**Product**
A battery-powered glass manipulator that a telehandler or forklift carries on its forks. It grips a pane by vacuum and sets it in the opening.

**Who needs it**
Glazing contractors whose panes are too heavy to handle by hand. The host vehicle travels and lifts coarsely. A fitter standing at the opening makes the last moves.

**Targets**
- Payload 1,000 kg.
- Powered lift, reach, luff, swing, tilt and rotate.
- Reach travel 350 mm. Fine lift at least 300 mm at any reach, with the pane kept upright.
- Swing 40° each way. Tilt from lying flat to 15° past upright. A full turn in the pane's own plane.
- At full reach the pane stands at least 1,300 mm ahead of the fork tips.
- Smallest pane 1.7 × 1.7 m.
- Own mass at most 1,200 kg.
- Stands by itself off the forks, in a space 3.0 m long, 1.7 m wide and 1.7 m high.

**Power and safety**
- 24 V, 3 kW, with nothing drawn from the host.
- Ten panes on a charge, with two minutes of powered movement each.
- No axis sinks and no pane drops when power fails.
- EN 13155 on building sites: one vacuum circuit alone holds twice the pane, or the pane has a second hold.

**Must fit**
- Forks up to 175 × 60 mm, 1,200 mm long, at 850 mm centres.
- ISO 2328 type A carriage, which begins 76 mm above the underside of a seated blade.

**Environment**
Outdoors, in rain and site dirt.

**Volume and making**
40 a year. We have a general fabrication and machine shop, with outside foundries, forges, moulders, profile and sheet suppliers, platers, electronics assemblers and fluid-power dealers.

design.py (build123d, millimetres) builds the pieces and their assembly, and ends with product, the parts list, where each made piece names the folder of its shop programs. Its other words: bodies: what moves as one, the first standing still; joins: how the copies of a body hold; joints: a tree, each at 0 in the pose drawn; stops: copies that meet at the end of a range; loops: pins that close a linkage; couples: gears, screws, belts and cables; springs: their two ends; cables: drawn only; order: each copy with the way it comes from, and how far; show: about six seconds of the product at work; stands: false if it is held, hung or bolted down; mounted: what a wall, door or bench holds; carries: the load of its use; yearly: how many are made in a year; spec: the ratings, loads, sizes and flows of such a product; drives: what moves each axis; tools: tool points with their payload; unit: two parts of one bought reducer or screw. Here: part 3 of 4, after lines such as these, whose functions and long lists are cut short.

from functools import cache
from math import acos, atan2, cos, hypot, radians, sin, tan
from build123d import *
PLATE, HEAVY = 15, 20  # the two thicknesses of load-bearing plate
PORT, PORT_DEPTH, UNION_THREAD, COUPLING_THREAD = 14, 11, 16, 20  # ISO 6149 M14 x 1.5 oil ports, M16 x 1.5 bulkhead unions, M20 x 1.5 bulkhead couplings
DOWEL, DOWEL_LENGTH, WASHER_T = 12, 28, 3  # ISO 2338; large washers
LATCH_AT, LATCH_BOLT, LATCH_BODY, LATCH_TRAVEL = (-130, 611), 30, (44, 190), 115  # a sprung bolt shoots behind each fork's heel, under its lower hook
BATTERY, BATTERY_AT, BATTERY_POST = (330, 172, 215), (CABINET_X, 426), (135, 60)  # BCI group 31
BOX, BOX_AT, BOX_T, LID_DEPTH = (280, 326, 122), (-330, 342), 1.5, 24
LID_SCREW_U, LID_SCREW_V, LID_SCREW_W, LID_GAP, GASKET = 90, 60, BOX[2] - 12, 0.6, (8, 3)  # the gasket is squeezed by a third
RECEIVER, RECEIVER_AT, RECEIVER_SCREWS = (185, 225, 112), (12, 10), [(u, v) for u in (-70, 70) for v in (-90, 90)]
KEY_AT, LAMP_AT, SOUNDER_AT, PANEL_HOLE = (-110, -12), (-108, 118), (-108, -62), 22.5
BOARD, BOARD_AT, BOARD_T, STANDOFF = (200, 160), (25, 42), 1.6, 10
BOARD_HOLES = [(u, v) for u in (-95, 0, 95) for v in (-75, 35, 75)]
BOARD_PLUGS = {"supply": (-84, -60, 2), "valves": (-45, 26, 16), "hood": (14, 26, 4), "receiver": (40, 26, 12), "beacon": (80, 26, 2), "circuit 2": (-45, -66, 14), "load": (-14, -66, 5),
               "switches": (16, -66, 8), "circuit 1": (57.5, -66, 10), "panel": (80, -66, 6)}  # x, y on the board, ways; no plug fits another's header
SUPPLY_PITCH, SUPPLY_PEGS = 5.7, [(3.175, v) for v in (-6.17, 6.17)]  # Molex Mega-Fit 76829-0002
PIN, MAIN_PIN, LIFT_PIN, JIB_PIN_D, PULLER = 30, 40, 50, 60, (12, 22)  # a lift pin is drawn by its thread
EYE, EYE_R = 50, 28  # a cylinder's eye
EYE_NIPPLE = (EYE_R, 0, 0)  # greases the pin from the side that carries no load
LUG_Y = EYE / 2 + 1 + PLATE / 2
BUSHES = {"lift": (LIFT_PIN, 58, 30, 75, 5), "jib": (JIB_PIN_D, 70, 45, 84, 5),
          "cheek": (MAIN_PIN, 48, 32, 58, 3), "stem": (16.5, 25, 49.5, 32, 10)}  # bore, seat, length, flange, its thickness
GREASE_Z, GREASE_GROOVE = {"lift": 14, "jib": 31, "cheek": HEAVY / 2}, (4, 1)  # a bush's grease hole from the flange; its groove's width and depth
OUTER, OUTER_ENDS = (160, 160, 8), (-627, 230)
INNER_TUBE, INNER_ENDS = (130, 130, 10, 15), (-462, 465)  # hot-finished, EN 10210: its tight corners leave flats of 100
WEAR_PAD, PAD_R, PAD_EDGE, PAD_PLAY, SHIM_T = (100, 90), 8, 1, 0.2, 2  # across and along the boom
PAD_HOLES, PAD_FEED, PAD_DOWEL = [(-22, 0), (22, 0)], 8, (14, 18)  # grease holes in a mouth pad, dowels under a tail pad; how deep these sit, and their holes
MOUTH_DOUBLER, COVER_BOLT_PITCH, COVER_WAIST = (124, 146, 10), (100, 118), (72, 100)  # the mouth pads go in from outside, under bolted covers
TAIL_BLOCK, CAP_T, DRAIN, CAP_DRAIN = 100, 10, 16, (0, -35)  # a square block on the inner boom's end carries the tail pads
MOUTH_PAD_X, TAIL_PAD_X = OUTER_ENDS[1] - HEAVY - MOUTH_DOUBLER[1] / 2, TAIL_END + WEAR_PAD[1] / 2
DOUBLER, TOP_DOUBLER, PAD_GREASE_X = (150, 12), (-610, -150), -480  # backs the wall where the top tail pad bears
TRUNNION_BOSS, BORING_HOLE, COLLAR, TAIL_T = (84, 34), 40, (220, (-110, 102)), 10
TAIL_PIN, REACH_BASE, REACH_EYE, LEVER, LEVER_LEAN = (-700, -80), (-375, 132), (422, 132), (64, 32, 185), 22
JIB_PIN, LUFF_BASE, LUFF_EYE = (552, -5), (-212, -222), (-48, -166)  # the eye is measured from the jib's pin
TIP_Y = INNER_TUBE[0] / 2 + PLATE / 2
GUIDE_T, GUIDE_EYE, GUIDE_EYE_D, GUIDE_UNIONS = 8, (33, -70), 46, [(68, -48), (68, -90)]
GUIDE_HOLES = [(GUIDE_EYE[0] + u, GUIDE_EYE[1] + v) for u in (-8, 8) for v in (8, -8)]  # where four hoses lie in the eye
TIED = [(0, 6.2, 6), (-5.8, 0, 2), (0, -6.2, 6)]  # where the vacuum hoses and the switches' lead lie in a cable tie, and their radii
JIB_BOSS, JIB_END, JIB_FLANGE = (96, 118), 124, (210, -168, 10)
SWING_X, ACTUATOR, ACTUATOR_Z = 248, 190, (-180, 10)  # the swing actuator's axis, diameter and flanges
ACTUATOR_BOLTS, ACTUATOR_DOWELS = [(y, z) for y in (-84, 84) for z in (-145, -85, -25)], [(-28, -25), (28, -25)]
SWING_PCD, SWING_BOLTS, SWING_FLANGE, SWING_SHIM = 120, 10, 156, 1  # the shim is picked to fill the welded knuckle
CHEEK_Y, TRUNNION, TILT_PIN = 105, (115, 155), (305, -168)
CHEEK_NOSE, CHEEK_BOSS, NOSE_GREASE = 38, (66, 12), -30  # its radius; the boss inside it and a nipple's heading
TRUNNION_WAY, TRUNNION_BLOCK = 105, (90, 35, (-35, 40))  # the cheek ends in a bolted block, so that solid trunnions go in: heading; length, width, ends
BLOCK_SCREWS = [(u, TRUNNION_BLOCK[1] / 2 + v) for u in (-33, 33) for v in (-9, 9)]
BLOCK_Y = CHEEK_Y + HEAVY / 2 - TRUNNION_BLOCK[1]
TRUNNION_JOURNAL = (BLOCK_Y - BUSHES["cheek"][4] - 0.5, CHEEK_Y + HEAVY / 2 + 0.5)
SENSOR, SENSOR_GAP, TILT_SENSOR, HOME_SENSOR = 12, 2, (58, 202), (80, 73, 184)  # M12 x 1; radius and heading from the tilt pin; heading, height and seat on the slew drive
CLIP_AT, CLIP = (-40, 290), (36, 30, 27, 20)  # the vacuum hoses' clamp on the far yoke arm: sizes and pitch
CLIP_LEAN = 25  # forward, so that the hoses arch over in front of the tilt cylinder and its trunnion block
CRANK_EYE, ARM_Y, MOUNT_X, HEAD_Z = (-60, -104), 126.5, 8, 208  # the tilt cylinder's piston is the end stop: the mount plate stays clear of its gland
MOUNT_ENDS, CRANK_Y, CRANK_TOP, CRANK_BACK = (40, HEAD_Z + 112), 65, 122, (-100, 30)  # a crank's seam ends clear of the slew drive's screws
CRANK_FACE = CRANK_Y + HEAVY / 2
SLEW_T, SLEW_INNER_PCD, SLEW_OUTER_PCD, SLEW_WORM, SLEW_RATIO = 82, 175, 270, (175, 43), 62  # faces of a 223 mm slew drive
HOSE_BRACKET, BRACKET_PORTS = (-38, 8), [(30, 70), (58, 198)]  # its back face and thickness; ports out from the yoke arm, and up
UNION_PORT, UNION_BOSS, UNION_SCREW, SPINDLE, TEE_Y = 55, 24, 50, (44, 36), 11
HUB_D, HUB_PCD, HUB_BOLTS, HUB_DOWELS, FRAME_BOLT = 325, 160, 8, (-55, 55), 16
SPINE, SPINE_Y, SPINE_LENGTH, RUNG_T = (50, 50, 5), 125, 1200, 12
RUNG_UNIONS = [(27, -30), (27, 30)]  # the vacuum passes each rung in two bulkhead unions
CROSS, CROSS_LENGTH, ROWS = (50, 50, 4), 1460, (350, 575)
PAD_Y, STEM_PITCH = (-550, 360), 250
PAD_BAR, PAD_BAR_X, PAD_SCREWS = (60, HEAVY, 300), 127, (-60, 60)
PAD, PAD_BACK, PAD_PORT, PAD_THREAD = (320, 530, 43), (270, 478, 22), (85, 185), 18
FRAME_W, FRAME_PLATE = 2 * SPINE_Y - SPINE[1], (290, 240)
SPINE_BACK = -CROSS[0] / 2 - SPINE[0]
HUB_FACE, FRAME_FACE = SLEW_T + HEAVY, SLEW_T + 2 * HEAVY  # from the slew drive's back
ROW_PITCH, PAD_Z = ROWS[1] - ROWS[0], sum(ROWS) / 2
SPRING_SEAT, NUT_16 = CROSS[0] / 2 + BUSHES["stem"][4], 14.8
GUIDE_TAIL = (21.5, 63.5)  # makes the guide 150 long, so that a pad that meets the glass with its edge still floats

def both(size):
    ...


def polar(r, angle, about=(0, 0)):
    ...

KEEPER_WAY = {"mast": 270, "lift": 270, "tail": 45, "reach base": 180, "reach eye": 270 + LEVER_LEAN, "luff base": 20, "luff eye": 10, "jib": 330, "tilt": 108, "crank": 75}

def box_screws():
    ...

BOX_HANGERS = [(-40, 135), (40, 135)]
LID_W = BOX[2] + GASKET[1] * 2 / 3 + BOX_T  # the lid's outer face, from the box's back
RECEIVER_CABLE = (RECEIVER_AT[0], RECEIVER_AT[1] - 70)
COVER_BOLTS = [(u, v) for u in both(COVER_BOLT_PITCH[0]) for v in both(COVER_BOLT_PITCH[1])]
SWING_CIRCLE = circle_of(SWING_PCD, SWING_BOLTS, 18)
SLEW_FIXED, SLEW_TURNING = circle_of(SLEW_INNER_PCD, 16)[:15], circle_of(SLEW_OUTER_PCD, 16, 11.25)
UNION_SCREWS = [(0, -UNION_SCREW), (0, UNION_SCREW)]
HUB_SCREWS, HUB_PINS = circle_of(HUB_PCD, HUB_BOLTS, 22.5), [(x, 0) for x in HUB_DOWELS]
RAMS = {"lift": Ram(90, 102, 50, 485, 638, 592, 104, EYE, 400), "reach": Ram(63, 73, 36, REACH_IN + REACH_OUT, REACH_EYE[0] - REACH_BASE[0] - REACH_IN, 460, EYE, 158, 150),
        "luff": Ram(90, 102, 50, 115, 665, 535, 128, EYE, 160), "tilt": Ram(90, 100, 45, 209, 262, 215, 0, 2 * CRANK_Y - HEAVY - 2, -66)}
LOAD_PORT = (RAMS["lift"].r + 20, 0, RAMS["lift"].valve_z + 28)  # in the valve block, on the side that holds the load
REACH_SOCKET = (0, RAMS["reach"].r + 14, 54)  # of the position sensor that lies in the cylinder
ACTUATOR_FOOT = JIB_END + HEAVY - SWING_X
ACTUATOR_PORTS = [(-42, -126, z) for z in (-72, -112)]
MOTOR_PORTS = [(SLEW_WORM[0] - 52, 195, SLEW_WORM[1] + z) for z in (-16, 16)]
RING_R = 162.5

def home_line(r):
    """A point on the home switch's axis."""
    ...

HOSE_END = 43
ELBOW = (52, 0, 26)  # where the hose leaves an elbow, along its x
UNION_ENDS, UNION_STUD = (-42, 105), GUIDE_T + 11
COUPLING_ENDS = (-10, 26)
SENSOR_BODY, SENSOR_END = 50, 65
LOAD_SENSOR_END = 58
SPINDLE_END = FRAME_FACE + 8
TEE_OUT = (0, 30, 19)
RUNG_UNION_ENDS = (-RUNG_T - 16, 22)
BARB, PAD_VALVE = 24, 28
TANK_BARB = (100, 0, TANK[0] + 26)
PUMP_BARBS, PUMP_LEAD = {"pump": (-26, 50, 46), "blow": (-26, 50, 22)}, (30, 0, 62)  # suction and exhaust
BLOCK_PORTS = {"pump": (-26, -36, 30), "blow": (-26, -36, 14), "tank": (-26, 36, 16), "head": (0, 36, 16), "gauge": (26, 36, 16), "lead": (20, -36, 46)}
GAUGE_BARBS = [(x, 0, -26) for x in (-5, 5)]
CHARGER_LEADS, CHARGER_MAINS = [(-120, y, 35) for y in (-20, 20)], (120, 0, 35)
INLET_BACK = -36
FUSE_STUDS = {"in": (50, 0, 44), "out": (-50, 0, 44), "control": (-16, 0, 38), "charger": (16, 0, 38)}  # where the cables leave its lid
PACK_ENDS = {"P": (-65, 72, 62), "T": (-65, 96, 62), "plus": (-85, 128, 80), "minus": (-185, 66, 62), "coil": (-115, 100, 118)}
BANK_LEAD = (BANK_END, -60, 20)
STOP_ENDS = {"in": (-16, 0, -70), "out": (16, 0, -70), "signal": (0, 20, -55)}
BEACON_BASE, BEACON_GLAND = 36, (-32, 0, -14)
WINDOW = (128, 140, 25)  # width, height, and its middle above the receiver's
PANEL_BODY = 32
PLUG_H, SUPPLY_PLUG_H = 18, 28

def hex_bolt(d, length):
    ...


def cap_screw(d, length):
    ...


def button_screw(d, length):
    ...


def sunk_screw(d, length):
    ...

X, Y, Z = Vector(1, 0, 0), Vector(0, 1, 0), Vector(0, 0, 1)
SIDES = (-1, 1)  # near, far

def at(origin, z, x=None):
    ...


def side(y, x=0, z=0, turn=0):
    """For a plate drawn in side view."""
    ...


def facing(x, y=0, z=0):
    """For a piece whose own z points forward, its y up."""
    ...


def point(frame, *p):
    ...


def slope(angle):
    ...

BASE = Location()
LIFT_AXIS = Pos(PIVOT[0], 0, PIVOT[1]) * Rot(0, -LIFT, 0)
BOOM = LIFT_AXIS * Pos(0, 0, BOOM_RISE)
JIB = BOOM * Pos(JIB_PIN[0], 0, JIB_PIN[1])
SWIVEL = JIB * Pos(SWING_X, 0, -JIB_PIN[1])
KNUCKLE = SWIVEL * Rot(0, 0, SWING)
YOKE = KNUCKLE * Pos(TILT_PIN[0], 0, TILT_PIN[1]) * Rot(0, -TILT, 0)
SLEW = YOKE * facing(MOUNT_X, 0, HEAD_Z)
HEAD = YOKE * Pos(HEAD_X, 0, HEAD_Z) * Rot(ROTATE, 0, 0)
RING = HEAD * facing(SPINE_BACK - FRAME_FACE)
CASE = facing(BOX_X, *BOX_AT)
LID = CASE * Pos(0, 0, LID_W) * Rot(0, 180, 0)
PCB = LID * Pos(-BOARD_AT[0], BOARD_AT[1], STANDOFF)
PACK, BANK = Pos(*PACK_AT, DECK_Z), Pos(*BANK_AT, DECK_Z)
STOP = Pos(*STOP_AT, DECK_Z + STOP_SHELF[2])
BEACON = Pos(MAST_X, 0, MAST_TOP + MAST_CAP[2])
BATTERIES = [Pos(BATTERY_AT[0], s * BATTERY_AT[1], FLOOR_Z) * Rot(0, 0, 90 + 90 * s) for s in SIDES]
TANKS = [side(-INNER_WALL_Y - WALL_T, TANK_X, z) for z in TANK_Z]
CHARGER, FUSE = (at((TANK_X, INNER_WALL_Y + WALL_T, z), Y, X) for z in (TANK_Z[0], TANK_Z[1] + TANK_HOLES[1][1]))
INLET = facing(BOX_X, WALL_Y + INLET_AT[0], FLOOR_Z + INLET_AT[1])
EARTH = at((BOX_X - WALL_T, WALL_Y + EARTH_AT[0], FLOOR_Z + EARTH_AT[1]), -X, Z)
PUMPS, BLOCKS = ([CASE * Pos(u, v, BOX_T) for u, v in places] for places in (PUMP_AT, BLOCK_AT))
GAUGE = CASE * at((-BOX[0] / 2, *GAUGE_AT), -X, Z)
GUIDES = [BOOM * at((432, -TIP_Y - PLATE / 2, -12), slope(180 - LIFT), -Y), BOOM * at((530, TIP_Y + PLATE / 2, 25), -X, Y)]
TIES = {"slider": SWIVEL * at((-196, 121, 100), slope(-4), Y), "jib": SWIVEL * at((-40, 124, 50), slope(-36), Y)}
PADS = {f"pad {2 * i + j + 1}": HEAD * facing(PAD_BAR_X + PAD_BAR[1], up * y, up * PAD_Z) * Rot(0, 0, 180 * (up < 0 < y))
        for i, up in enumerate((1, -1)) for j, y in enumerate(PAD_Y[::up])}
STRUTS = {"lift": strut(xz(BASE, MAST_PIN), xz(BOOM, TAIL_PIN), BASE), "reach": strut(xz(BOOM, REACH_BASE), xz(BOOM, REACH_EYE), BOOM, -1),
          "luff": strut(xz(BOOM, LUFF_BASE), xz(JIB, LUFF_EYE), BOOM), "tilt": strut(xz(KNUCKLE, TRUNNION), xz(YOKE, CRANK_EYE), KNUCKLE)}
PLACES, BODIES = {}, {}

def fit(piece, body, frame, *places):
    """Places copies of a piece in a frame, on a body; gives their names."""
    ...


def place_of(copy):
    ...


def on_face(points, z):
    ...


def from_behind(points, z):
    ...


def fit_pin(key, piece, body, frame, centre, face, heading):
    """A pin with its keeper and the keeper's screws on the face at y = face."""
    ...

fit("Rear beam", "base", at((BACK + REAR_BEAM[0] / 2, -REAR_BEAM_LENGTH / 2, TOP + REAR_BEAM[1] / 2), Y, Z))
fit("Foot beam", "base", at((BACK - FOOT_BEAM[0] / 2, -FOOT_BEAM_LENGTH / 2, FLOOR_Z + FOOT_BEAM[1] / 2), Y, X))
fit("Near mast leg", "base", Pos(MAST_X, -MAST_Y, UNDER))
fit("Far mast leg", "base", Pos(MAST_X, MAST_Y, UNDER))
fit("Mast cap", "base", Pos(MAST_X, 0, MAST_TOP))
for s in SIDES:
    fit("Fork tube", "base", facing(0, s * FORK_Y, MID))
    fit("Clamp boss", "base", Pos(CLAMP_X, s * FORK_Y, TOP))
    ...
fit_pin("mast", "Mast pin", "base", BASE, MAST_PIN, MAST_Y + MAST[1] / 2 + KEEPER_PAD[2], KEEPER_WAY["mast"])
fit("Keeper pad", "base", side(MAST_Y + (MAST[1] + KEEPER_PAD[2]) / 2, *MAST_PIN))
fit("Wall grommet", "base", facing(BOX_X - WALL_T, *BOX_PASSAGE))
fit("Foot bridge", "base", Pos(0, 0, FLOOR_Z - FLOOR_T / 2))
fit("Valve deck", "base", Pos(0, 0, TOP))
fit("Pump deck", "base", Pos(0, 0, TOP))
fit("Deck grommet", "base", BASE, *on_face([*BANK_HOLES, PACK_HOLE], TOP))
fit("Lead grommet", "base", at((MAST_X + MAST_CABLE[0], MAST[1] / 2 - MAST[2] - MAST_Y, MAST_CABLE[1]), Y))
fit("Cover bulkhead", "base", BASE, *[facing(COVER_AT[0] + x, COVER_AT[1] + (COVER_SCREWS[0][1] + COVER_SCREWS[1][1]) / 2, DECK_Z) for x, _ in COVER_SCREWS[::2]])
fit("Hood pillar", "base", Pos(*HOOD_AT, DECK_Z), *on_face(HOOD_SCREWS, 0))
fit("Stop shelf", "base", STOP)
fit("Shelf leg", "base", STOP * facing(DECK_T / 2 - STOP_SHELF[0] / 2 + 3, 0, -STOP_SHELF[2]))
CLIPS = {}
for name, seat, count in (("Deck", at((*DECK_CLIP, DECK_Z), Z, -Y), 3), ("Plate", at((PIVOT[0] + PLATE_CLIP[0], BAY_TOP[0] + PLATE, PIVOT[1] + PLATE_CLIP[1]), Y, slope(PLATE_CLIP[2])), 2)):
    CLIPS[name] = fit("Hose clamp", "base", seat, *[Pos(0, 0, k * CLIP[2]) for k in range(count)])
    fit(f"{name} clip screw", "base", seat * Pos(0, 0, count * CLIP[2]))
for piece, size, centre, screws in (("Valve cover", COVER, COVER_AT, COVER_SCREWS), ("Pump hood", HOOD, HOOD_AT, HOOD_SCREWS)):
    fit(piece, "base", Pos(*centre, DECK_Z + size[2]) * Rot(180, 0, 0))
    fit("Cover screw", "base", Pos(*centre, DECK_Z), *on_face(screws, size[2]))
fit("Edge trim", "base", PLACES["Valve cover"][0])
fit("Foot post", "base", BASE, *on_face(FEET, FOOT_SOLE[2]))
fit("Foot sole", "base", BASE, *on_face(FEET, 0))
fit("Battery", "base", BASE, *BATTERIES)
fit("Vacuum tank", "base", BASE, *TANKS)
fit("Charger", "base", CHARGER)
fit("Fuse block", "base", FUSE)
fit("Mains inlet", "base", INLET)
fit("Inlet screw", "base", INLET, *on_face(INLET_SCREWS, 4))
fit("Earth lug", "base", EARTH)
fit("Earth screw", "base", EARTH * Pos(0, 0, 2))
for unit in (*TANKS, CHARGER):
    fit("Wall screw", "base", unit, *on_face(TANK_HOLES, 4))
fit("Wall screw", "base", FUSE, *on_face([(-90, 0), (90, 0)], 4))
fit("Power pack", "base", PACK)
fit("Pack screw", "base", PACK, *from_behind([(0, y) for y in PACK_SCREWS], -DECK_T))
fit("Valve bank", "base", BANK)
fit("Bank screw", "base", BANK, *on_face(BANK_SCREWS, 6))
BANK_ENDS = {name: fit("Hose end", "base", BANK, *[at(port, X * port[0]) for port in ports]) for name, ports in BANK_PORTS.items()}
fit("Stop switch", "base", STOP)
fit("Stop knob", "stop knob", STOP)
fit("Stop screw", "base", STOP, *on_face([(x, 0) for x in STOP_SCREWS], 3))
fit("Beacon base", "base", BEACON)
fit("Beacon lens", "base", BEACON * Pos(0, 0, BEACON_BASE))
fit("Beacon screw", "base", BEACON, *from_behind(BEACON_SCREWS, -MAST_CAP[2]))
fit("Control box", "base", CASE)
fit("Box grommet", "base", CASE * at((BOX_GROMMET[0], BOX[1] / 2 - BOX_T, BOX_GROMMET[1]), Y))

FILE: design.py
fit("Vacuum pump", "base", BASE, *PUMPS)
fit("Vacuum block", "base", BASE, *BLOCKS)
fit("Hanger screw", "base", CASE, *on_face(BOX_HANGERS, BOX_T))
fit("Box screw", "base", CASE, *on_face(box_screws(), BOX_T + 4))
fit("Vacuum gauge", "base", GAUGE)
fit("Gauge dial", "base", GAUGE * Pos(0, 0, 10))
fit("Panel nut", "base", GAUGE, *from_behind([(0, 0)], -BOX_T))
fit("Control lid", "base", LID)
fit("Lid gasket", "base", LID * Pos(0, 0, BOX_T))
LID_SEATS = [at((u, -BOX[1] / 2, LID_SCREW_W), -Y) for u in (-LID_SCREW_U, LID_SCREW_U)] + [at((s * BOX[0] / 2, LID_SCREW_V, LID_SCREW_W), X * s) for s in SIDES]
fit("Rivet nut", "base", CASE, *LID_SEATS)
fit("Lid screw", "base", CASE, *[seat * Pos(0, 0, LID_GAP + BOX_T) for seat in LID_SEATS])
fit("Standoff", "base", PCB, *on_face(BOARD_HOLES, -STANDOFF))
fit("Control board", "base", PCB)
fit("Board screw", "base", PCB, *on_face(BOARD_HOLES, BOARD_T))
PLUG_PIECES = {name: "Supply plug" if name == "supply" else f"Plug {ways} way" for name, (_, _, ways) in BOARD_PLUGS.items()}
PLUGS = {name: fit(PLUG_PIECES[name], "base", PCB * Pos(x, y, BOARD_T))[0] for name, (x, y, _) in BOARD_PLUGS.items()}
fit("Receiver", "base", CASE * Pos(*RECEIVER_AT, LID_W))
fit("Receiver window", "base", CASE * Pos(RECEIVER_AT[0], RECEIVER_AT[1] + WINDOW[2], LID_W + RECEIVER[2] - 3))
fit("Receiver screw", "base", CASE * Pos(*RECEIVER_AT, LID_W), *from_behind(RECEIVER_SCREWS, -BOX_T))
fit("Key switch", "base", CASE * Pos(*KEY_AT, LID_W))
fit("Battery gauge", "base", CASE * Pos(*LAMP_AT, LID_W))
fit("Sounder", "base", CASE * Pos(*SOUNDER_AT, LID_W))
fit("Panel nut", "base", CASE, *from_behind([KEY_AT, LAMP_AT, SOUNDER_AT], LID_W - BOX_T))

# Boom
FACES, NIPPLES = (Z, -Z, -Y, Y), {"boom": [], "jib": [], "knuckle": [], "blocks": [], "covers": []}
fit("Outer boom", "boom", BOOM * facing(0))
fit("Mouth collar", "boom", BOOM * facing(OUTER_ENDS[1] - HEAVY))
fit("Top doubler", "boom", BOOM * Pos(0, 0, OUTER[1] / 2))
fit("Tail plate", "boom", BOOM * facing(OUTER_ENDS[0] - TAIL_T))
fit("Inner boom", "slider", BOOM * facing(0))
fit("Boom cap", "slider", BOOM, facing(INNER_ENDS[1]), facing(INNER_ENDS[0] - CAP_T))
fit("Tail block", "slider", BOOM * facing(TAIL_PAD_X))
fit("Near reach lever", "slider", BOOM * side(-TIP_Y - PLATE, *REACH_EYE, LEVER_LEAN))
fit("Far reach lever", "slider", BOOM * side(TIP_Y + PLATE, *REACH_EYE, LEVER_LEAN))
fit("Hose guide", "slider", BASE, *GUIDES)
fit("Guide grommet", "slider", BASE, *[guide * Pos(*GUIDE_EYE, -GUIDE_T / 2) for guide in GUIDES])
fit("Bulkhead union", "slider", GUIDES[0], *from_behind(GUIDE_UNIONS, -GUIDE_T / 2))
fit("Union nut", "slider", GUIDES[0], *on_face(GUIDE_UNIONS, GUIDE_T / 2))
for s in SIDES:
    fit("Tail lug", "boom", BOOM * side(s * LUG_Y, *TAIL_PIN))
    fit("Reach lug", "boom", BOOM * side(s * LUG_Y, *REACH_BASE))
    boss = LIFT_AXIS * at((0, s * OUTER[0] / 2, 0), Y * s, X * -s)
    fit("Trunnion boss", "boom", boss)
    fit("Lift bush", "boom", boss * Pos(0, 0, TRUNNION_BOSS[1]))
    NIPPLES["boom"] += fit("Grease nipple", "boom", boss * at((0, TRUNNION_BOSS[0] / 2, TRUNNION_BOSS[1] - GREASE_Z["lift"]), Y))
    fit("Tip plate", "slider", BOOM * side(s * TIP_Y))
NIPPLES["boom"] += fit("Grease nipple", "boom", BOOM * Pos(PAD_GREASE_X, 0, OUTER[1] / 2 + DOUBLER[1]))

for n in FACES:
    mouth, tail = (BOOM * at(X * x + n * r, n, n.cross(X)) for x, r in ((MOUTH_PAD_X, OUTER[0] / 2), (TAIL_PAD_X, TAIL_BLOCK / 2)))
    cover = mouth * Pos(0, 0, MOUTH_DOUBLER[2])
    fit("Mouth doubler", "boom", mouth)
    fit("Mouth pad", "boom", cover, *from_behind([(0, 0)], -SHIM_T))
    fit("Pad shim", "boom", cover * Pos(0, 0, -SHIM_T))
    fit("Pad cover", "boom", cover)
    fit("Cover bolt", "boom", cover, *on_face(COVER_BOLTS, HEAVY))
    NIPPLES["covers"] += fit("Grease nipple", "boom", cover, *on_face(PAD_HOLES[1:], HEAVY))
    fit("Dowel", "slider", tail, *on_face(PAD_HOLES, -PAD_DOWEL[0]))
    fit("Pad shim", "slider", tail)
    fit("Tail pad", "slider", tail * Pos(0, 0, SHIM_T))
LUG_FACE, TIP_FACE = LUG_Y + PLATE / 2, TIP_Y + PLATE / 2
fit_pin("tail", "Eye pin", "boom", BOOM, TAIL_PIN, LUG_FACE, KEEPER_WAY["tail"])
fit_pin("reach base", "Eye pin", "boom", BOOM, REACH_BASE, LUG_FACE, KEEPER_WAY["reach base"])
fit_pin("reach eye", "Lever pin", "slider", BOOM, REACH_EYE, TIP_FACE + PLATE, KEEPER_WAY["reach eye"])
fit_pin("luff base", "Wide pin", "slider", BOOM, LUFF_BASE, TIP_FACE, KEEPER_WAY["luff base"])
fit_pin("jib", "Jib pin", "slider", BOOM, JIB_PIN, TIP_FACE, KEEPER_WAY["jib"])

# Cylinders
HOSE_ENDS = {}
for name, (barrel_at, rod_at) in STRUTS.items():
    fit(f"{name.capitalize()} barrel", f"{name} barrel", barrel_at)
    fit(f"{name.capitalize()} rod", f"{name} rod", rod_at)
    NIPPLES[name] = fit("Grease nipple", f"{name} rod", rod_at * at(EYE_NIPPLE, X))
    if RAMS[name].base_eye:
        NIPPLES[name] += fit("Grease nipple", f"{name} barrel", barrel_at * at(EYE_NIPPLE, X))
    HOSE_ENDS[name] = fit("Hose elbow" if RAMS[name].base_eye else "Hose end", f"{name} barrel", barrel_at, *[at(port, RAMS[name].port_way, Z) for port in RAMS[name].ports])
LOAD_SENSOR = STRUTS["lift"][0] * Pos(LOAD_PORT)
fit("Load sensor", "lift barrel", LOAD_SENSOR)

# Jib, swing actuator and knuckle
boss = JIB * at((0, -JIB_BOSS[1] / 2, 0), Y, slope(135))
fit("Jib boss", "jib", boss)
NIPPLES["jib"] += fit("Grease nipple", "jib", boss, *[at((0, JIB_BOSS[0] / 2, z), Y) for z in (GREASE_Z["jib"], JIB_BOSS[1] - GREASE_Z["jib"])])
fit("Near luff horn", "jib", JIB * side(-LUG_Y))
fit("Far luff horn", "jib", JIB * side(LUG_Y))
FLANGE = SWIVEL * facing(ACTUATOR_FOOT - HEAVY)
fit("Jib flange", "jib", FLANGE)
fit("Swing housing", "jib", SWIVEL)
fit("Swing shaft", "knuckle", KNUCKLE)
fit("Foot bolt", "jib", FLANGE, *from_behind(ACTUATOR_BOLTS, 0))
fit("Dowel", "jib", FLANGE, *on_face(ACTUATOR_DOWELS, HEAVY - 16))
HOSE_ENDS["swing"] = fit("Hose elbow", "jib", SWIVEL, *[at(port, -Y, slope(175)) for port in ACTUATOR_PORTS])
fit("Knuckle plate", "knuckle", KNUCKLE, Pos(0, 0, ACTUATOR_Z[0] - HEAVY / 2), Pos(0, 0, ACTUATOR_Z[1] + SWING_SHIM + HEAVY / 2))
fit("Swing shim", "knuckle", KNUCKLE * Pos(0, 0, ACTUATOR_Z[1]))
fit("Swing bolt", "knuckle", KNUCKLE, *from_behind(SWING_CIRCLE, ACTUATOR_Z[0] - HEAVY), *on_face(SWING_CIRCLE, ACTUATOR_Z[1] + SWING_SHIM + HEAVY))
for s in SIDES:
    fit("Jib side", "jib", JIB * side(s * (LUG_Y + PLATE)))
    fit("Jib bush", "jib", JIB * at((0, s * JIB_BOSS[1] / 2, 0), Y * s, slope(135) * s))
    fit("Cheek", "knuckle", KNUCKLE * side(s * CHEEK_Y))
    nose = KNUCKLE * at((TILT_PIN[0], s * CHEEK_Y, TILT_PIN[1]), Y * s, slope(NOSE_GREASE).cross(Y * s))
    fit("Cheek boss", "knuckle", nose * Pos(0, 0, -HEAVY / 2 - CHEEK_BOSS[1]))
    fit("Cheek bush", "knuckle", nose * Pos(0, 0, HEAVY / 2))
    NIPPLES["knuckle"] += fit("Grease nipple", "knuckle", nose * at((0, CHEEK_NOSE, 0), Y))
    bearing, (under, over) = KNUCKLE * at((TRUNNION[0], s * BLOCK_Y, TRUNNION[1]), slope(TRUNNION_WAY), slope(TRUNNION_WAY - 90) * s), TRUNNION_BLOCK[2]
    fit("Trunnion seat", "knuckle", bearing * Pos(0, 0, under))
    fit("Trunnion block", "knuckle", bearing)
    fit("Cheek bush", "knuckle", bearing * Rot(90, 0, 0))
    fit("Block screw", "knuckle", bearing, *on_face(BLOCK_SCREWS, over))
    NIPPLES["blocks"] += fit("Grease nipple", "knuckle", bearing * Pos(0, GREASE_Z["cheek"], over))
    journal = KNUCKLE * at((TRUNNION[0], s * TRUNNION_JOURNAL[1], TRUNNION[1]), Y * s)
    fit("Trunnion washer", "tilt barrel", journal)
    fit("Trunnion bolt", "tilt barrel", journal * Pos(0, 0, WASHER_T))
    fit("Tilt crank", "yoke", YOKE * side(s * CRANK_Y))
fit_pin("luff eye", "Eye pin", "jib", JIB, LUFF_EYE, LUG_FACE, KEEPER_WAY["luff eye"])
TILT_SWITCH = KNUCKLE * side(CRANK_FACE + SENSOR_GAP, *polar(*TILT_SENSOR, TILT_PIN)) * Rot(180, 0, 0)
fit("Proximity switch", "knuckle", TILT_SWITCH)
fit("Thin nut", "knuckle", TILT_SWITCH * Pos(0, 0, CHEEK_Y + HEAVY / 2 - CRANK_FACE - SENSOR_GAP))
for body, tie in TIES.items():
    fit("Cable tie", body, tie)

# Yoke and slew drive
MOUNT = SLEW * Rot(0, 180, 0)
fit("Mount plate", "yoke", MOUNT)
fit("Near yoke arm", "yoke", YOKE * side(-ARM_Y))
fit("Far yoke arm", "yoke", YOKE * side(ARM_Y))
fit_pin("tilt", "Tilt pin", "yoke", YOKE, (0, 0), ARM_Y + PLATE / 2, KEEPER_WAY["tilt"])
fit_pin("crank", "Crank pin", "yoke", YOKE, CRANK_EYE, CRANK_FACE, KEEPER_WAY["crank"])
CLAMP = YOKE * at((CLIP_AT[0], ARM_Y + PLATE / 2, CLIP_AT[1]), Y, slope(180 - CLIP_LEAN))
CLIPS["Yoke"] = fit("Hose clamp", "yoke", CLAMP)
fit("Clip screw", "yoke", CLAMP * Pos(0, 0, CLIP[2]))
fit("Slew housing", "yoke", SLEW)
fit("Slew ring", "frame", RING)
WORM = SLEW * at((SLEW_WORM[0], 0, SLEW_WORM[1]), Y)
fit("Slew worm", "worm", WORM)
fit("Mount screw", "yoke", SLEW, *from_behind(SLEW_FIXED, 0.25 - HEAVY))
HOSE_ENDS["rotate"] = fit("Hose end", "yoke", SLEW, *[at(port, -X) for port in MOTOR_PORTS])
BRACKET = YOKE * at((sum(HOSE_BRACKET), -ARM_Y - PLATE / 2, 0), -X, -Y)
fit("Hose bracket", "yoke", BRACKET)
fit("Bulkhead coupling", "yoke", BRACKET, *on_face(BRACKET_PORTS, 0))
fit("Coupling nut", "yoke", BRACKET, *on_face(BRACKET_PORTS, HOSE_BRACKET[1]))
HOSE_ENDS["bracket in"] = fit("Hose elbow", "yoke", BRACKET, *[at((*port, COUPLING_ENDS[0]), -Z, -Y) for port in BRACKET_PORTS])
HOSE_ENDS["bracket out"] = fit("Hose elbow", "yoke", BRACKET, *[at((*port, COUPLING_ENDS[1]), Z, Y) for port in BRACKET_PORTS])
HOME_SWITCH = SLEW * at(home_line(RING_R + SENSOR_GAP), (*polar(1, HOME_SENSOR[0]), 0), Z)
fit("Proximity switch", "yoke", HOME_SWITCH)
fit("Thin nut", "yoke", HOME_SWITCH * Pos(0, 0, HOME_SENSOR[2] - RING_R - SENSOR_GAP))
HOSE_ENDS["union"] = fit("Hose elbow", "yoke", SLEW, *[at((s * UNION_PORT, 0, -HEAVY), -Z, Y) for s in SIDES])
fit("Union housing", "yoke", SLEW)
fit("Union spindle", "frame", RING)
fit("Union screw", "yoke", SLEW, *from_behind(UNION_SCREWS, 0.25 - HEAVY))

# Pad frame
fit("Hub disc", "frame", RING * Pos(0, 0, SLEW_T))
fit("Hub screw", "frame", RING, *on_face(SLEW_TURNING, HUB_FACE - 0.25))
fit("Dowel", "frame", RING, *on_face(HUB_PINS, HUB_FACE - 16))
fit("Frame plate", "frame", RING * Pos(0, 0, HUB_FACE))
fit("Frame bolt", "frame", RING, *on_face(HUB_SCREWS, FRAME_FACE))
fit("Vacuum tee", "frame", RING, *on_face([(-TEE_Y, 0), (TEE_Y, 0)], SPINDLE_END))
for s in SIDES:
    fit("Spine", "frame", HEAD * Pos(SPINE_BACK + SPINE[0] / 2, s * SPINE_Y, 0))
    fit("Rung", "frame", HEAD * Pos(SPINE_BACK, 0, s * (FRAME_W + RUNG_T) / 2))
    for x, y in RUNG_UNIONS:
        passage = PLACES["Rung"][-1] * at((x, y, s * RUNG_T / 2), Z * s, X)
        fit("Rung union", "frame", passage)
        fit("Thin nut", "frame", passage, *from_behind([(0, 0)], -RUNG_T))
for up in (1, -1):
    for row in ROWS:
        fit("Cross tube", "frame", HEAD * at((0, 0, up * row), Y * up, X))
        for s in SIDES:
            bolt = HEAD * facing(0, s * SPINE_Y, up * row)
            fit("Crush sleeve", "frame", bolt * Pos(0, 0, SPINE_BACK))
            fit("Tube washer", "frame", bolt, Pos(0, 0, SPINE_BACK) * Rot(180, 0, 0), Pos(0, 0, CROSS[0] / 2))
            fit("Tube bolt", "frame", bolt, *from_behind([(0, 0)], SPINE_BACK - WASHER_T))
            fit("Tube nut", "frame", bolt * Pos(0, 0, CROSS[0] / 2 + WASHER_T))
STEMS = [(u, v) for v in both(ROW_PITCH) for u in both(STEM_PITCH)]
for body, pad in PADS.items():
    rail = pad * Pos(0, 0, -PAD_BAR_X - PAD_BAR[1])  # in the plane of the cross tubes
    fit("Vacuum pad", body, pad)
    fit("Pad valve", body, pad, *from_behind([(-PAD_PORT[0], PAD_PORT[1])], 0))
    fit("Pad barb", body, PLACES["Pad valve"][-1] * Pos(0, 0, PAD_VALVE))
    fit("Pad bar", body, rail, *on_face([(0, v) for v in both(ROW_PITCH)], PAD_BAR_X))
    fit("Pad screw", body, rail, *from_behind([(u, v) for v in both(ROW_PITCH) for u in PAD_SCREWS], PAD_BAR_X))
    fit("Stem", body, rail, *on_face(STEMS, 0))
    fit("Lock nut", body, rail, *from_behind(STEMS, PAD_BAR_X))
    fit("Stop nut", body, rail, *from_behind(STEMS, CROSS[0] / 2 - BUSHES["stem"][2] - GUIDE_TAIL[1]))
    fit("Stem guide", "frame", rail, *on_face(STEMS, CROSS[0] / 2))
    fit("Guide nut", "frame", rail, *from_behind(STEMS, -CROSS[0] / 2))
    fit("Stem spring", "frame", rail, *on_face(STEMS, SPRING_SEAT))


# ---------------------------------------------------------------- Hoses and cables
# Oil hose is SAE 100R17, 1/4 inch, 210 bar, which may be bent to a radius of 50. Clamps on the base hold it where its loop for lift and reach begins.
OIL, SUCTION, TUBE, THIN_TUBE, COIL = (12, "black rubber"), (12, "#2b2f33 rubber"), (8, "blue plastic"), (6, "blue plastic"), (6, "#f43c14 plastic")
PLUS, MINUS, THIN_PLUS, THIN_MINUS = (12, "red rubber"), (12, "black rubber"), (4, "red rubber"), (4, "black rubber")
MULTICORE, LEAD, MAINS, PROTECTIVE = (10, "grey rubber"), (4, "grey rubber"), (6, "black rubber"), (3, "green rubber")
COIL_R = 24


def via(body, frame, *points):
    """Corners of a run, in a frame of a body."""
    return [(body, point(frame, *p)) for p in points]


def end(frame, p, direction, lead, body="base"):
    """A terminal, and the first corner so far out from it."""
    return via(body, frame, p, Vector(p) + Vector(direction) * lead)


def fitting(name, k, lead):
    copy = HOSE_ENDS[name][k]
    body = next(body for body, copies in BODIES.items() if copy in copies)
    return end(place_of(copy), *((ELBOW, X) if "elbow" in copy else ((0, 0, HOSE_END), Z)), lead, body)


def valve(section, k, lead):
    return end(place_of(BANK_ENDS[section][k]), (0, 0, HOSE_END), Z, lead)


def union(k, front, lead):
    return end(PLACES["Bulkhead union"][k], (0, 0, UNION_ENDS[front]), Z if front else -Z, lead, "slider")


def guide(k, hole, before, after):
    """Through one of the four places in a guide's eye, or through its middle."""
    return via("slider", GUIDES[k], *[(*[*GUIDE_HOLES, GUIDE_EYE][hole], z) for z in (before, 0, -after)])


def clamped(stack, level, k, before, after):
    return via("yoke" if stack == "Yoke" else "base", place_of(CLIPS[stack][level]), *[(both(CLIP[3])[k], y, CLIP[2] / 2) for y in (-before, after)])


def tied(body, k, before, after):
    return via(body, TIES[body], *[(*TIED[k][:2], z) for z in (-before, 0, after)])


def rung(k, outside, lead):
    return end(PLACES["Rung union"][k], (0, 0, RUNG_UNION_ENDS[outside]), Z if outside else -Z, lead, "frame")


def tee(k, up, lead):
    return end(PLACES["Vacuum tee"][k], (0, up * TEE_OUT[1], TEE_OUT[2]), Y * up, lead, "frame")


def barb(k, lead):
    return end(PLACES["Pad barb"][k - 1], (0, 0, BARB), Z, lead, f"pad {k}")


def battery(k, s, lead, direction=Z):
    """The plus post (s = -1) or the minus post: its top, or its side for a thin lead."""
    return end(BATTERIES[k], Vector(s * BATTERY_POST[0], BATTERY_POST[1], BATTERY[2] + 9) + direction * 9, direction, lead)


def socket(name, offset, lead):
    x, y, _ = BOARD_PLUGS[name]
    return end(PCB, (x + offset, y, BOARD_T + (SUPPLY_PLUG_H if name == "supply" else PLUG_H)), Z, lead)


def coil(a, b, turns, phase):
    """A recoil tube on the pad frame, wound from a to b."""
    a, b = Vector(a), Vector(b)
    axis, steps = Plane(a, x_dir=X - (b - a).normalized() * X.dot((b - a).normalized()), z_dir=b - a).location, round(4 * turns)
    return via("frame", HEAD * axis, *[(*polar(COIL_R / cos(radians(45)), phase + 90 * k), (b - a).length * k / steps) for k in range(steps + 1)])


def cable(kind, start, *legs):
    """Runs from one terminal to another, and takes each corner with the widest arc that fits."""
    bodies, points = zip(*start, *sum(legs[:-1], []), *reversed(legs[-1]))
    spans = [b - a for a, b in zip(points, points[1:])]
    bends = [0, *[tan(radians(a.get_angle(b) / 2)) for a, b in zip(spans, spans[1:])], 0]
    radii = [span.length / max(bends[k] + bends[k + 1], 1e-6) for k, span in enumerate(spans)]
    through = [(bodies[0], points[0], spans[0])]
    for k in range(1, len(spans)):
        cut = bends[k] * min(radii[k - 1], radii[k])
        for span, p in ((spans[k - 1], points[k] - spans[k - 1].normalized() * cut), (spans[k], points[k] + spans[k].normalized() * cut)):
            if min((p - through[-1][1]).length, (p - points[-1]).length) > kind[0] / 2:
                through.append((bodies[k], p, span))
    through.append((bodies[-1], points[-1], spans[-1]))
    return {"d": kind[0], "finish": kind[1], "through": [[body, list(p), list(span.normalized())] for body, p, span in through]}


CABLES = [
    # Pressure and return
    cable(OIL, end(PACK, PACK_ENDS["P"], -X, 80), via("base", BASE, (241, 271, 528), (123, 252, 535), (133, -236, 530)), valve("pack", 0, 52)),
    cable(OIL, end(PACK, PACK_ENDS["T"], -X, 87), via("base", BASE, (273, 304, 512), (145, 244, 506), (137, -253, 508)), valve("pack", 1, 82)),
    # Lift
    cable(OIL, valve("lift", 0, 52), via("base", BASE, (127, -223, 524), (82, -37, 546), (85, -25, 790)), fitting("lift", 0, 60)),
    cable(OIL, valve("lift", 1, 66), via("base", BASE, (104, -250, 514), (101, 14, 520), (88, 14, 790)), fitting("lift", 1, 60)),
    # Reach
    cable(OIL, valve("reach", 0, 15), via("base", BASE, (784, -169, 750), (821, -106, 740)), fitting("reach", 1, 105)),
    cable(OIL, valve("reach", 1, 41), via("base", BASE, (781, -144, 727), (808, -102, 762)), fitting("reach", 0, 159)),
    # Luff
    cable(OIL, valve("luff", 0, 50), via("base", BASE, (790, -125, 716), (923, -112, 735), (902, 100, 792)), clamped("Plate", 0, 1, 150, 290),
          via("slider", BOOM, (288, 144, -342), (387, 100, 87)), guide(1, 0, 42, 70), via("slider", BOOM, (610, 116, -80), (400, 110, -226), (230, 40, -290)), fitting("luff", 0, 60)),
    cable(OIL, valve("luff", 1, 50), via("base", BASE, (790, -124, 758), (911, -110, 767), (889, 102, 785)), clamped("Plate", 0, 0, 150, 280),
          via("slider", BOOM, (268, 129, -330), (368, 112, 93)), guide(1, 1, 54, 86), via("slider", BOOM, (630, 116, -90), (400, 128, -236), (230, 70, -290)), fitting("luff", 1, 60)),
    # Swing: they slide in the guide's eye, so that the loop gives what the luff takes; with the boom down, the reach out and the jib level 100 are still spare
    cable(OIL, valve("swing", 1, 86), clamped("Deck", 2, 0, 66, 200), via("base", BASE, (1069, -119, 293)), via("slider", BOOM, (308, -97, -338)), guide(0, 0, 91, 78), fitting("swing", 0, 41)),
    cable(OIL, valve("swing", 0, 70), clamped("Deck", 1, 0, 70, 211), via("base", BASE, (1058, -191, 286)), via("slider", BOOM, (295, -74, -292)), guide(0, 1, 61, 96), fitting("swing", 1, 66)),
    # Tilt: they rise outside the sweep of the yoke's hose bracket
    cable(OIL, valve("tilt", 1, 74), clamped("Deck", 2, 1, 57, 168), via("base", BASE, (1060, -183, 328)), via("slider", BOOM, (277, -133, -312)), union(0, False, 100)),
    cable(OIL, valve("tilt", 0, 87), clamped("Deck", 1, 1, 58, 150), via("base", BASE, (1055, -197, 316)), via("slider", BOOM, (267, -180, -331)), union(1, False, 98)),
    cable(OIL, union(0, True, 78), via("jib", SWIVEL, (-56, -199, -72)), via("knuckle", KNUCKLE, (1, -180, -290), (200, -200, -251), (223, -240, 40), (141, -230, 179)), fitting("tilt", 0, 57)),
    cable(OIL, union(1, True, 100), via("jib", SWIVEL, (-70, -200, -100)), via("knuckle", KNUCKLE, (-10, -200, -280), (180, -220, -240), (190, -244, 40), (117, -230, 158)), fitting("tilt", 1, 80)),
    # Rotate
    cable(OIL, valve("rotate", 1, 26), clamped("Deck", 0, 0, 61, 141), via("base", BASE, (1055, -149, 314)), via("slider", BOOM, (289, -120, -336)), guide(0, 2, 91, 49),
          via("jib", SWIVEL, (-165, -121, -10), (-60, -127, -3)), via("knuckle", KNUCKLE, (68, -137, -10), (27, -146, -201), (105, -150, -345), (300, -185, -269)), fitting("bracket in", 1, 190)),
    cable(OIL, valve("rotate", 0, 55), clamped("Deck", 0, 1, 54, 135), via("base", BASE, (1048, -172, 302)), via("slider", BOOM, (294, -188, -339)), guide(0, 3, 90, 47),
          via("jib", SWIVEL, (-166, -133, -29), (-60, -136, -24)), via("knuckle", KNUCKLE, (50, -165, -32), (60, -135, -190), (121, -135, -307), (266, -159, -268)), fitting("bracket in", 0, 85)),
    cable(OIL, fitting("bracket out", 0, 215), via("yoke", YOKE, (-57, -148, 421)), fitting("rotate", 0, 169)),
    cable(OIL, fitting("bracket out", 1, 106), via("yoke", YOKE, (-37, -172, 421)), fitting("rotate", 1, 189)),
    # Vacuum, two circuits: pump, blow-off, tank, gauge and head as far as the boom
    *[cable(TUBE, end(pump, PUMP_BARBS[port], Y, 12), end(manifold, BLOCK_PORTS[port], -Y, 12)) for pump, manifold in zip(PUMPS, BLOCKS) for port in PUMP_BARBS],
    cable(TUBE, end(BLOCKS[0], BLOCK_PORTS["tank"], Y, 38), via("base", CASE, (65, 124, 61)), via("base", BASE, (586, -281, 608), (476, -272, 609), (472, -346, 474)),
          end(TANKS[1], TANK_BARB, Z, 50)),
    cable(TUBE, end(BLOCKS[1], BLOCK_PORTS["tank"], Y, 34), via("base", CASE, (52, 127, 65)),
          via("base", BASE, (606, -246, 645), (459, -254, 638), (458, -308, 558), (486, -352, 398), (480, -334, 290)), end(TANKS[0], TANK_BARB, Z, 34)),
    cable(THIN_TUBE, end(BLOCKS[0], BLOCK_PORTS["gauge"], Y, 29), via("base", CASE, (-60, 109, 55)), end(GAUGE, GAUGE_BARBS[0], -Z, 25)),
    cable(THIN_TUBE, end(BLOCKS[1], BLOCK_PORTS["gauge"], Y, 23), via("base", CASE, (54, 85, 74)), end(GAUGE, GAUGE_BARBS[1], -Z, 61)),
    cable(SUCTION, end(BLOCKS[0], BLOCK_PORTS["head"], Y, 48), via("base", CASE, (69, 117, 38)),
          via("base", BASE, (569, -269, 583), (649, -259, 626), (706, -220, 715), (778, -100, 707), (871, -105, 769), (856, 145, 800)), clamped("Plate", 1, 0, 168, 284),
          via("slider", BOOM, (268, 165, -335), (366, 130, 103)), guide(1, 3, 67, 20), tied("slider", 0, 14, 54), tied("jib", 0, 49, 75),
          via("knuckle", KNUCKLE, (44, 133, -199), (125, 143, -319), (284, 159, -242)), clamped("Yoke", 0, 0, 93, 36), via("yoke", YOKE, (1, 152, 379), (-8, -32, 365)), fitting("union", 0, 16)),
    cable(SUCTION, end(BLOCKS[1], BLOCK_PORTS["head"], Y, 57), via("base", CASE, (76, 141, 37)),
          via("base", BASE, (569, -254, 574), (674, -233, 608), (707, -239, 711), (791, -106, 705), (886, -100, 750), (890, 118, 816)), clamped("Plate", 1, 1, 178, 294),
          via("slider", BOOM, (296, 185, -350), (392, 132, 87)), guide(1, 2, 50, 20), tied("slider", 2, 14, 45), tied("jib", 2, 43, 57),
          via("knuckle", KNUCKLE, (26, 155, -190), (129, 161, -293), (237, 160, -205)), clamped("Yoke", 0, 1, 112, 16), via("yoke", YOKE, (-9, 160, 390), (-17, 43, 380)), fitting("union", 1, 50)),
    # Recoil tubes: each circuit feeds two pads that lie diagonally
    *[cable(THIN_TUBE, tee(k, up, 14), rung(k + 1 + up, False, 14)) for k in (0, 1) for up in SIDES],
    cable(COIL, rung(2, True, 100), via("frame", HEAD, (22, -56, 296), (76, -178, 416)),
          coil((20, -250, 410), (-10, -620, 510), 11, 0), via("frame", HEAD, (-28, -594, 534), (-46, -490, 546)), coil((-45, -440, 616), (-45, -200, 616), 2.5, 180),
          via("frame", HEAD, (-30, -100, 646)), coil((50, 20, 622), (50, 370, 622), 4, 180), barb(2, 34)),
    cable(COIL, rung(3, True, 80),
          via("frame", HEAD, (10, -60, 260), (0, -200, 300), (-40, -330, 300), (-40, -478, 244), (-60, -470, 378), (-48, -740, 430), (-38, -470, 416), (60, -502, 406), (60, -560, 520)),
          barb(1, 34)),
    cable(COIL, rung(0, True, 90), via("frame", HEAD, (32, -40, -276)),
          coil((48, -100, -306), (48, -650, -306), 10, 0), coil((66, -750, -310), (30, -768, -510), 20.25, 0),
          via("frame", HEAD, (10, -738, -608), (30, -622, -614), (32, -340, -602)), barb(3, 50)),
    cable(COIL, rung(1, True, 90), via("frame", HEAD, (30, 2, -274)), coil((48, 20, -306), (48, 400, -306), 7, 0), barb(4, 40)),
    # Pump supply, 35 mm2
    cable(PLUS, battery(0, -1, 92), via("base", BASE, (112, -240, 496), (112, 240, 496)), battery(1, 1, 92)),
    cable(PLUS, battery(1, -1, 130), end(FUSE, FUSE_STUDS["in"], Z, 60)),
    cable(PLUS, end(FUSE, FUSE_STUDS["out"], Z, 63), via("base", BASE, (259, 302, 709)), end(STOP, STOP_ENDS["in"], -Z, 28)),
    cable(PLUS, end(STOP, STOP_ENDS["out"], -Z, 50), end(PACK, PACK_ENDS["plus"], -Z, 50)),
    cable(MINUS, end(PACK, PACK_ENDS["minus"], -Z, 146), via("base", BASE, (200, 300, 496), (134, 240, 496), (130, -220, 496), (130, -340, 500)), battery(0, 1, 100)),

    # Charger and control supply, 2.5 mm2
    cable(THIN_PLUS, end(CHARGER, CHARGER_LEADS[0], -X, 25), via("base", BASE, (185, 235, 400), (340, 225, 470)), end(FUSE, FUSE_STUDS["charger"], Z, 45)),
    cable(THIN_MINUS, end(CHARGER, CHARGER_LEADS[1], -X, 25), via("base", BASE, (150, 240, 300), (122, 215, 510), (122, -300, 510), (407, -300, 470)), battery(0, 1, 40, Y)),
    cable(THIN_PLUS, end(FUSE, FUSE_STUDS["control"], Z, 45), via("base", BASE, (124, 224, 520), (124, -310, 518), (298, -280, 608), (571, -236, 614)),
          via("base", CASE, (83, 137, 58), (113, 40, 67)), socket("supply", -SUPPLY_PITCH / 2, 16)),
    cable(THIN_MINUS, battery(0, 1, 40, X), via("base", BASE, (460, -262, 604), (581, -243, 606)), via("base", CASE, (88, 130, 66), (104, 40, 68)), socket("supply", SUPPLY_PITCH / 2, 16)),
    # Mains and earth
    cable(MAINS, end(INLET, (0, 8, INLET_BACK), -Z, 24), via("base", BASE, (460, 250, 350), (490, 200, 340)), end(CHARGER, CHARGER_MAINS, X, 30)),
    cable(PROTECTIVE, end(INLET, (-8, -8, INLET_BACK), -Z, 22), end(EARTH, (20, 0, 3), X, 14)),
    # Control leads
    cable(MULTICORE, socket("valves", 0, 34), via("base", CASE, (80, 134, 64)), via("base", BASE, (592, -248, 570), (690, -240, 600), (700, -250, 706)), end(BANK, BANK_LEAD, X, 40)),
    cable(LEAD, socket("hood", -2, 32), via("base", CASE, (96, 126, 46)),
          via("base", BASE, (566, -242, 623), (199, -235, 590), (101, -227, 509), (99, 220, 507), (244, 258, 560), (245, 260, 700), (270, 305, 800)),
          end(PACK, PACK_ENDS["coil"], -X, 20)),
    cable(LEAD, socket("hood", 2, 44), via("base", CASE, (89, 129, 37)),
          via("base", BASE, (570, -253, 629), (200, -218, 593), (113, -207, 518), (113, 214, 516), (228, 290, 560), (230, 294, 700), (240, 350, 740)),
          end(STOP, STOP_ENDS["signal"], -Z, 25)),
    cable(LEAD, socket("beacon", 0, 31), via("base", CASE, (65, 138, 57)),
          via("base", BASE, (579, -255, 644), (204, -210, 609), (112, -201, 524), (114, -109, 525), (100, -109, 640), (94, -112, 1302), (94, -68, 1300), (72, -26, 1346)),
          end(BEACON, BEACON_GLAND, -Z, 25)),
    cable(LEAD, socket("switches", 0, 23), via("base", CASE, (70, 129, 72)),
          via("base", BASE, (588, -261, 563), (690, -229, 590), (694, -219, 701), (773, -100, 731), (845, -91, 775), (841, 105, 799), (813, 230, 751), (1041, 227, 361)),
          via("slider", BOOM, (280, 158, -340), (378, 118, 95)), guide(1, 4, 60, 20), tied("slider", 1, 14, 49), tied("jib", 1, 49, 60),
          via("knuckle", KNUCKLE, (21, 130, -190), (139, 186, -270)), end(TILT_SWITCH, (-2.5, 0, SENSOR_END), Z, 30, "knuckle")),
    cable(LEAD, end(TILT_SWITCH, (2.5, 0, SENSOR_END), Z, 30, "knuckle"), via("knuckle", KNUCKLE, (230, 185, -290), (310, 175, -250)), via("yoke", YOKE, (-40, 172, 150), (-40, 168, 410), (-10, 50, 460)),
          end(HOME_SWITCH, (0, 0, SENSOR_END), Z, 30, "yoke")),
    cable(LEAD, socket("load", 3, 19), via("base", CASE, (97, 133, 52)), via("base", BASE, (570, -232, 625), (409, -235, 639), (190, -204, 616), (109, -195, 528), (130, -18, 543)),
          end(LOAD_SENSOR, (0, 0, LOAD_SENSOR_END), Z, 187, "lift barrel")),
    cable(LEAD, socket("load", -3, 20), via("base", CASE, (93, 109, 78)), via("base", BASE, (595, -254, 549), (693, -277, 613), (652, -227, 747), (750, -104, 748)),
          via("boom", BOOM, (-57, -84, 171), (-171, -72, 140)), end(STRUTS["reach"][0], REACH_SOCKET, Y, 22, "reach barrel")),
    cable(LEAD, socket("panel", -4, 30), end(CASE, (*LAMP_AT, LID_W - PANEL_BODY), -Z, 28)),
    cable(LEAD, socket("panel", 4, 20), end(CASE, (*KEY_AT, LID_W - PANEL_BODY), -Z, 20)),
    cable(LEAD, socket("panel", 0, 24), end(CASE, (*SOUNDER_AT, LID_W - PANEL_BODY), -Z, 20)),
    cable(MAINS, socket("receiver", 0, 26), end(CASE, (*RECEIVER_CABLE, LID_W), -Z, 56)),
    # These four hang in loops, so that the lid can be swung up and their plugs pulled
    cable(LEAD, socket("circuit 1", 3, 16), via("base", CASE, (-20, -145, 80), (-120, -145, 80), (-120, -90, 80)), end(PUMPS[0], PUMP_LEAD, Z, 16)),
    cable(LEAD, socket("circuit 2", -3, 16), via("base", CASE, (60, -60, 80), (20, -145, 80), (122, -150, 80)), end(PUMPS[1], PUMP_LEAD, Z, 16)),
    cable(LEAD, socket("circuit 1", -3, 20), via("base", CASE, (-8, -60, 60), (-8, -150, 50), (-8, -150, 14), (-8, -50, 14)), end(BLOCKS[0], BLOCK_PORTS["lead"], -Y, 26)),
    cable(LEAD, socket("circuit 2", 3, 20), via("base", CASE, (10, -50, 60), (10, -150, 56), (10, -150, 20), (10, -46, 20), (60, -56, 40)),
          end(BLOCKS[1], BLOCK_PORTS["lead"], -Y, 26)),
]

# ---------------------------------------------------------------- Pieces
ORANGE, BLACK, GREY, S355 = "#f4500e paint", "#1b1b1a paint", "#a9adac paint", "structural steel S355"
# Screws of M8 and over are of class 10.9; all that have no lock nut, and the thin nuts, are set with thread-locker.
SCREWS = {"Keeper screw": ("ISO4017", 8, 16), "Strap screw": ("ISO4017", 8, 12), "Bank screw": ("ISO4017", 6, 12),
          "Wall screw": ("ISO4017", 6, 10), "Box screw": ("ISO7380", 6, 12), "Beacon screw": ("ISO4017", 6, 20), "Pack screw": ("ISO4017", 10, 20),
          "Pad screw": ("ISO4017", 10, 35), "Trunnion bolt": ("ISO4017", 16, 25), "Swing bolt": ("ISO4017", 16, 40), "Frame bolt": ("ISO4017", FRAME_BOLT, 40),
          "Tube bolt": ("ISO4017", 12, 130), "Foot bolt": ("ISO4017", 16, 45), "Door screw": ("ISO7380", 8, 12), "Cover bolt": ("ISO4017", 12, 40),
          "Cover screw": ("ISO7380", 6, 12), "Receiver screw": ("ISO7380", 5, 12), "Board screw": ("ISO7380", 3, 6), "Lid screw": ("ISO7380", 4, 12),
          "Stop screw": ("ISO7380", 4, 12), "Block screw": ("ISO4762", 10, 90), "Union screw": ("ISO10642", 6, 30), "Mount screw": ("DIN 7991", 16, 50),
          "Hub screw": ("DIN 7991", 16, 45), "Hanger screw": ("ISO7380", 6, 8), "Inlet screw": ("ISO7380", 5, 10), "Earth screw": ("ISO4017", 6, 8),
          "Clip screw": ("ISO4017", 6, 35), "Deck clip screw": ("ISO4017", 6, 90), "Plate clip screw": ("ISO4017", 6, 65)}


def screw(name):
    standard, d, length = SCREWS[name]
    return {"ISO4017": hex_bolt, "ISO4762": cap_screw, "ISO7380": button_screw}.get(standard, sunk_screw)(d, length)


def thread(male, d, pitch, start, direction, length):
    return {"male": male, "d": d, "pitch": pitch, "from": list(start), "to": list(Vector(start) + Vector(direction) * length)}


def tapped(d, pitch, points, direction, depth):
    return [thread(False, d, pitch, p, direction, depth) for p in points]


def flat(points, z):
    return [(x, y, z) for x, y in points]


def made(material, finish, names):
    return {name: {"folder": name.lower().replace(" ", "_"), "material": material, "finish": finish} for name in names.split(", ")}


def bought(name, finish, material, grams, threads=()):
    return {"bought": name, "finish": finish, "material": material, "grams": grams, **({"threads": list(threads)} if threads else {})}


def cylinder(name):
    c = RAMS[name]
    holding = "double " * (name in ("reach", "tilt")) + "counterbalance valve"  # the pane's weight both pushes and pulls these two
    unit = f"hydraulic cylinder {c.bore}/{c.rod} x {c.stroke}, 200 bar, with {holding}" + " and built-in position sensor, 1 to 10 V" * (name == "reach")
    eye = tapped(6, 1, [EYE_NIPPLE], -X, EYE_R - PIN / 2)
    ends = list(eye) if c.base_eye else [thread(False, 16, 2, (0, s * TRUNNION_JOURNAL[1], 0), Y * -s, 26) for s in SIDES]
    ends += tapped(PORT, 1.5, [LOAD_PORT], -Z, PORT_DEPTH + 2) * (name == "lift")
    grams = {"lift": (14000, 10500), "reach": (7500, 6800), "luff": (15500, 6000), "tilt": (11500, 6600)}[name]
    return {f"{name.capitalize()} barrel": bought(unit, BLACK, "steel", grams[0], tapped(PORT, 1.5, c.ports, -c.port_way, PORT_DEPTH + 2) + ends),
            f"{name.capitalize()} rod": bought(unit, "chrome", "steel", grams[1], eye)}


SWING_UNIT = "helical-piston hydraulic rotary actuator with taper roller bearings, 90 degrees, 6000 Nm at 200 bar, leak-free, with double counterbalance valve"
SLEW_UNIT = "worm gearbox slew drive 223 mm, 62:1, with orbital hydraulic motor, brake valve, and a port and a land for a home switch"
UNION_UNIT, STOP_UNIT = "two-passage rotary union for vacuum", "emergency disconnect switch 24 V 250 A with 10 A auxiliary contact"
BEACON_UNIT, GAUGE_UNIT = "amber LED beacon 24 V 6 W", "duplex vacuum gauge 63 mm, two needles, 0 to -1 bar"
RECEIVER_UNIT = "radio receiver 24 V 3 W, IP65, with monitored stop relays 8 A and a two-button release relay"
LATCH_UNIT = f"weld-on spring bolt {LATCH_BOLT} mm with hold-back catch"
PORT_STUD = [thread(True, PORT, 1.5, (0, 0, 0), -Z, PORT_DEPTH)]
PUSH_IN_STUD = [thread(True, 10, 1, (0, 0, 0), -Z, 8)]
PANEL_NECK = [thread(True, 22, 1.5, (0, 0, 0), -Z, 14)]
PIECES = {
    **made(S355, ORANGE, "Rear beam, Foot beam, Fork tube, Rail, Near mast leg, Far mast leg, Mast boss, Keeper pad, Mast cap, Mast brace, Pivot plate, Outrigger, Stay, "
           "Cabinet post, Cabinet floor, Foot bridge, Foot post, Foot sole, Battery stop, Door lip, Inner wall, End wall, Inlet wall, Box wall, Valve deck, Pump deck, Cover bulkhead, "
           "Hood pillar, Clamp boss, Near reach lever, Far reach lever, Near luff horn, Far luff horn, Near yoke arm, Far yoke arm, Frame plate, Spine, "
           "Rung, Cross tube, Pad bar, Roof doubler, Heel stop, Heel lug, Stop shelf, Shelf leg, Cheek boss, Trunnion seat, Trunnion block"),
    **made(S355, BLACK, "Outer boom, Mouth collar, Top doubler, Mouth doubler, Tail plate, Tail lug, Reach lug, Trunnion boss, Inner boom, Boom cap, Tip plate, Hose guide, "
           "Jib boss, Jib side, Jib flange, Knuckle plate, Mount plate, Tilt crank, Hose bracket, Hub disc, Pad cover, Tail block"),
    **made("structural steel S690QL", ORANGE, "Cheek"),
    **made(S355, "blackened steel", "Clamp screw, Clamp bar"),
    **made("mild steel S235", BLACK, "Door, Battery strap"),
    **made("aluminium 5052-H32", BLACK, "Valve cover, Pump hood"),
    **made("steel DC01", GREY, "Control box, Control lid"),
    **made("FR4", "green plastic", "Control board"),
    **made("alloy steel 42CrMo4", "chrome", "Lift pin, Mast pin, Eye pin, Lever pin, Wide pin, Jib pin, Tilt pin, Crank pin, Stem"),
    **made(S355, "zinc steel", "Keeper, Crush sleeve"),
    **made("phosphor bronze", "bronze", "Lift bush, Jib bush, Cheek bush"),
    **made("PA6", "black plastic", "Mouth pad, Tail pad"),
    **made("phosphor bronze", "nickel", "Stem guide"),
    **made("stainless steel 304", "stainless steel", "Pad shim, Swing shim, Stem spring"),
    **cylinder("lift"), **cylinder("reach"), **cylinder("luff"), **cylinder("tilt"),
    "Swing housing": bought(SWING_UNIT, BLACK, "steel", 27000, tapped(16, 2, [(ACTUATOR_FOOT, *p) for p in ACTUATOR_BOLTS], X, 30) + tapped(PORT, 1.5, ACTUATOR_PORTS, Y, PORT_DEPTH + 2)),
    "Swing shaft": bought(SWING_UNIT, BLACK, "steel", 18000, tapped(16, 2, flat(SWING_CIRCLE, ACTUATOR_Z[0]), Z, 26) + tapped(16, 2, flat(SWING_CIRCLE, ACTUATOR_Z[1]), -Z, 26)),
    "Slew housing": bought(SLEW_UNIT, BLACK, "cast iron", 33000, tapped(16, 2, flat(SLEW_FIXED, 0), Z, 40) + tapped(PORT, 1.5, MOTOR_PORTS, X, PORT_DEPTH + 2)
                           + tapped(SENSOR, 1, [home_line(RING_R + 1)], (*polar(1, HOME_SENSOR[0]), 0), HOME_SENSOR[2] - RING_R - 1)),
    "Slew ring": bought(SLEW_UNIT, "blackened steel", "steel", 17000, tapped(16, 2, flat(SLEW_TURNING, SLEW_T), -Z, 30)),
    "Slew worm": bought(SLEW_UNIT, "steel", "steel", 4200),
    "Hose end": bought("crimped hose end, 1/4 inch hose, M14 x 1.5", "zinc steel", "steel", 70, PORT_STUD),
    "Hose elbow": bought("crimped 90 degree swivel hose end, 1/4 inch hose, M14 x 1.5", "zinc steel", "steel", 90, PORT_STUD),
    "Bulkhead union": bought("bulkhead union M16 x 1.5 with crimped hose ends", "zinc steel", "steel", 200, [thread(True, 16, 1.5, (0, 0, 0), -Z, UNION_STUD)]),
    "Bulkhead coupling": bought("bulkhead coupling M20 x 1.5 with two ISO 6149 ports M14 x 1.5, 400 bar", "zinc steel", "steel", 75,
                                [thread(True, COUPLING_THREAD, 1.5, (0, 0, 0), Z, COUPLING_ENDS[1])] + [thread(False, PORT, 1.5, (0, 0, z), Z * -s, PORT_DEPTH + 2) for z, s in zip(COUPLING_ENDS, SIDES)]),
    "Proximity switch": bought("inductive proximity switch M12 x 1, flush, 4 mm range, antivalent outputs (one normally open, one normally closed), 24 V 0.2 W, with plug", "nickel", "brass", 30, [thread(True, SENSOR, 1, (0, 0, 0), Z, SENSOR_BODY)]),
    "Load sensor": bought("pressure transducer M14 x 1.5, 0 to 160 bar, 1 to 10 V, 24 V 0.5 W, with plug", "stainless steel", "stainless steel", 90, PORT_STUD),
    "Latch body": bought(LATCH_UNIT, ORANGE, "steel", 1100),
    "Latch bolt": bought(LATCH_UNIT, "zinc steel", "steel", 1150),
    "Union housing": bought(UNION_UNIT, "aluminium", "aluminium", 1300, tapped(6, 1, flat(UNION_SCREWS, 0), Z, 14) + tapped(PORT, 1.5, [(s * UNION_PORT, 0, -HEAVY) for s in SIDES], Z, PORT_DEPTH + 2)),
    "Union spindle": bought(UNION_UNIT, "steel", "stainless steel", 700, tapped(10, 1, flat([(-TEE_Y, 0), (TEE_Y, 0)], SPINDLE_END), -Z, 10)),
    "Vacuum tee": bought("push-in swivel branch tee, 6 mm, M10 x 1", "brass", "brass", 50, PUSH_IN_STUD),
    "Pad barb": bought("push-in fitting with filter, 6 mm, M10 x 1", "brass", "brass", 20, PUSH_IN_STUD),
    "Pad valve": bought("vacuum holding valve M10 x 1, opens on blow-off", "aluminium", "aluminium", 35, PUSH_IN_STUD + tapped(10, 1, [(0, 0, PAD_VALVE)], -Z, 10)),
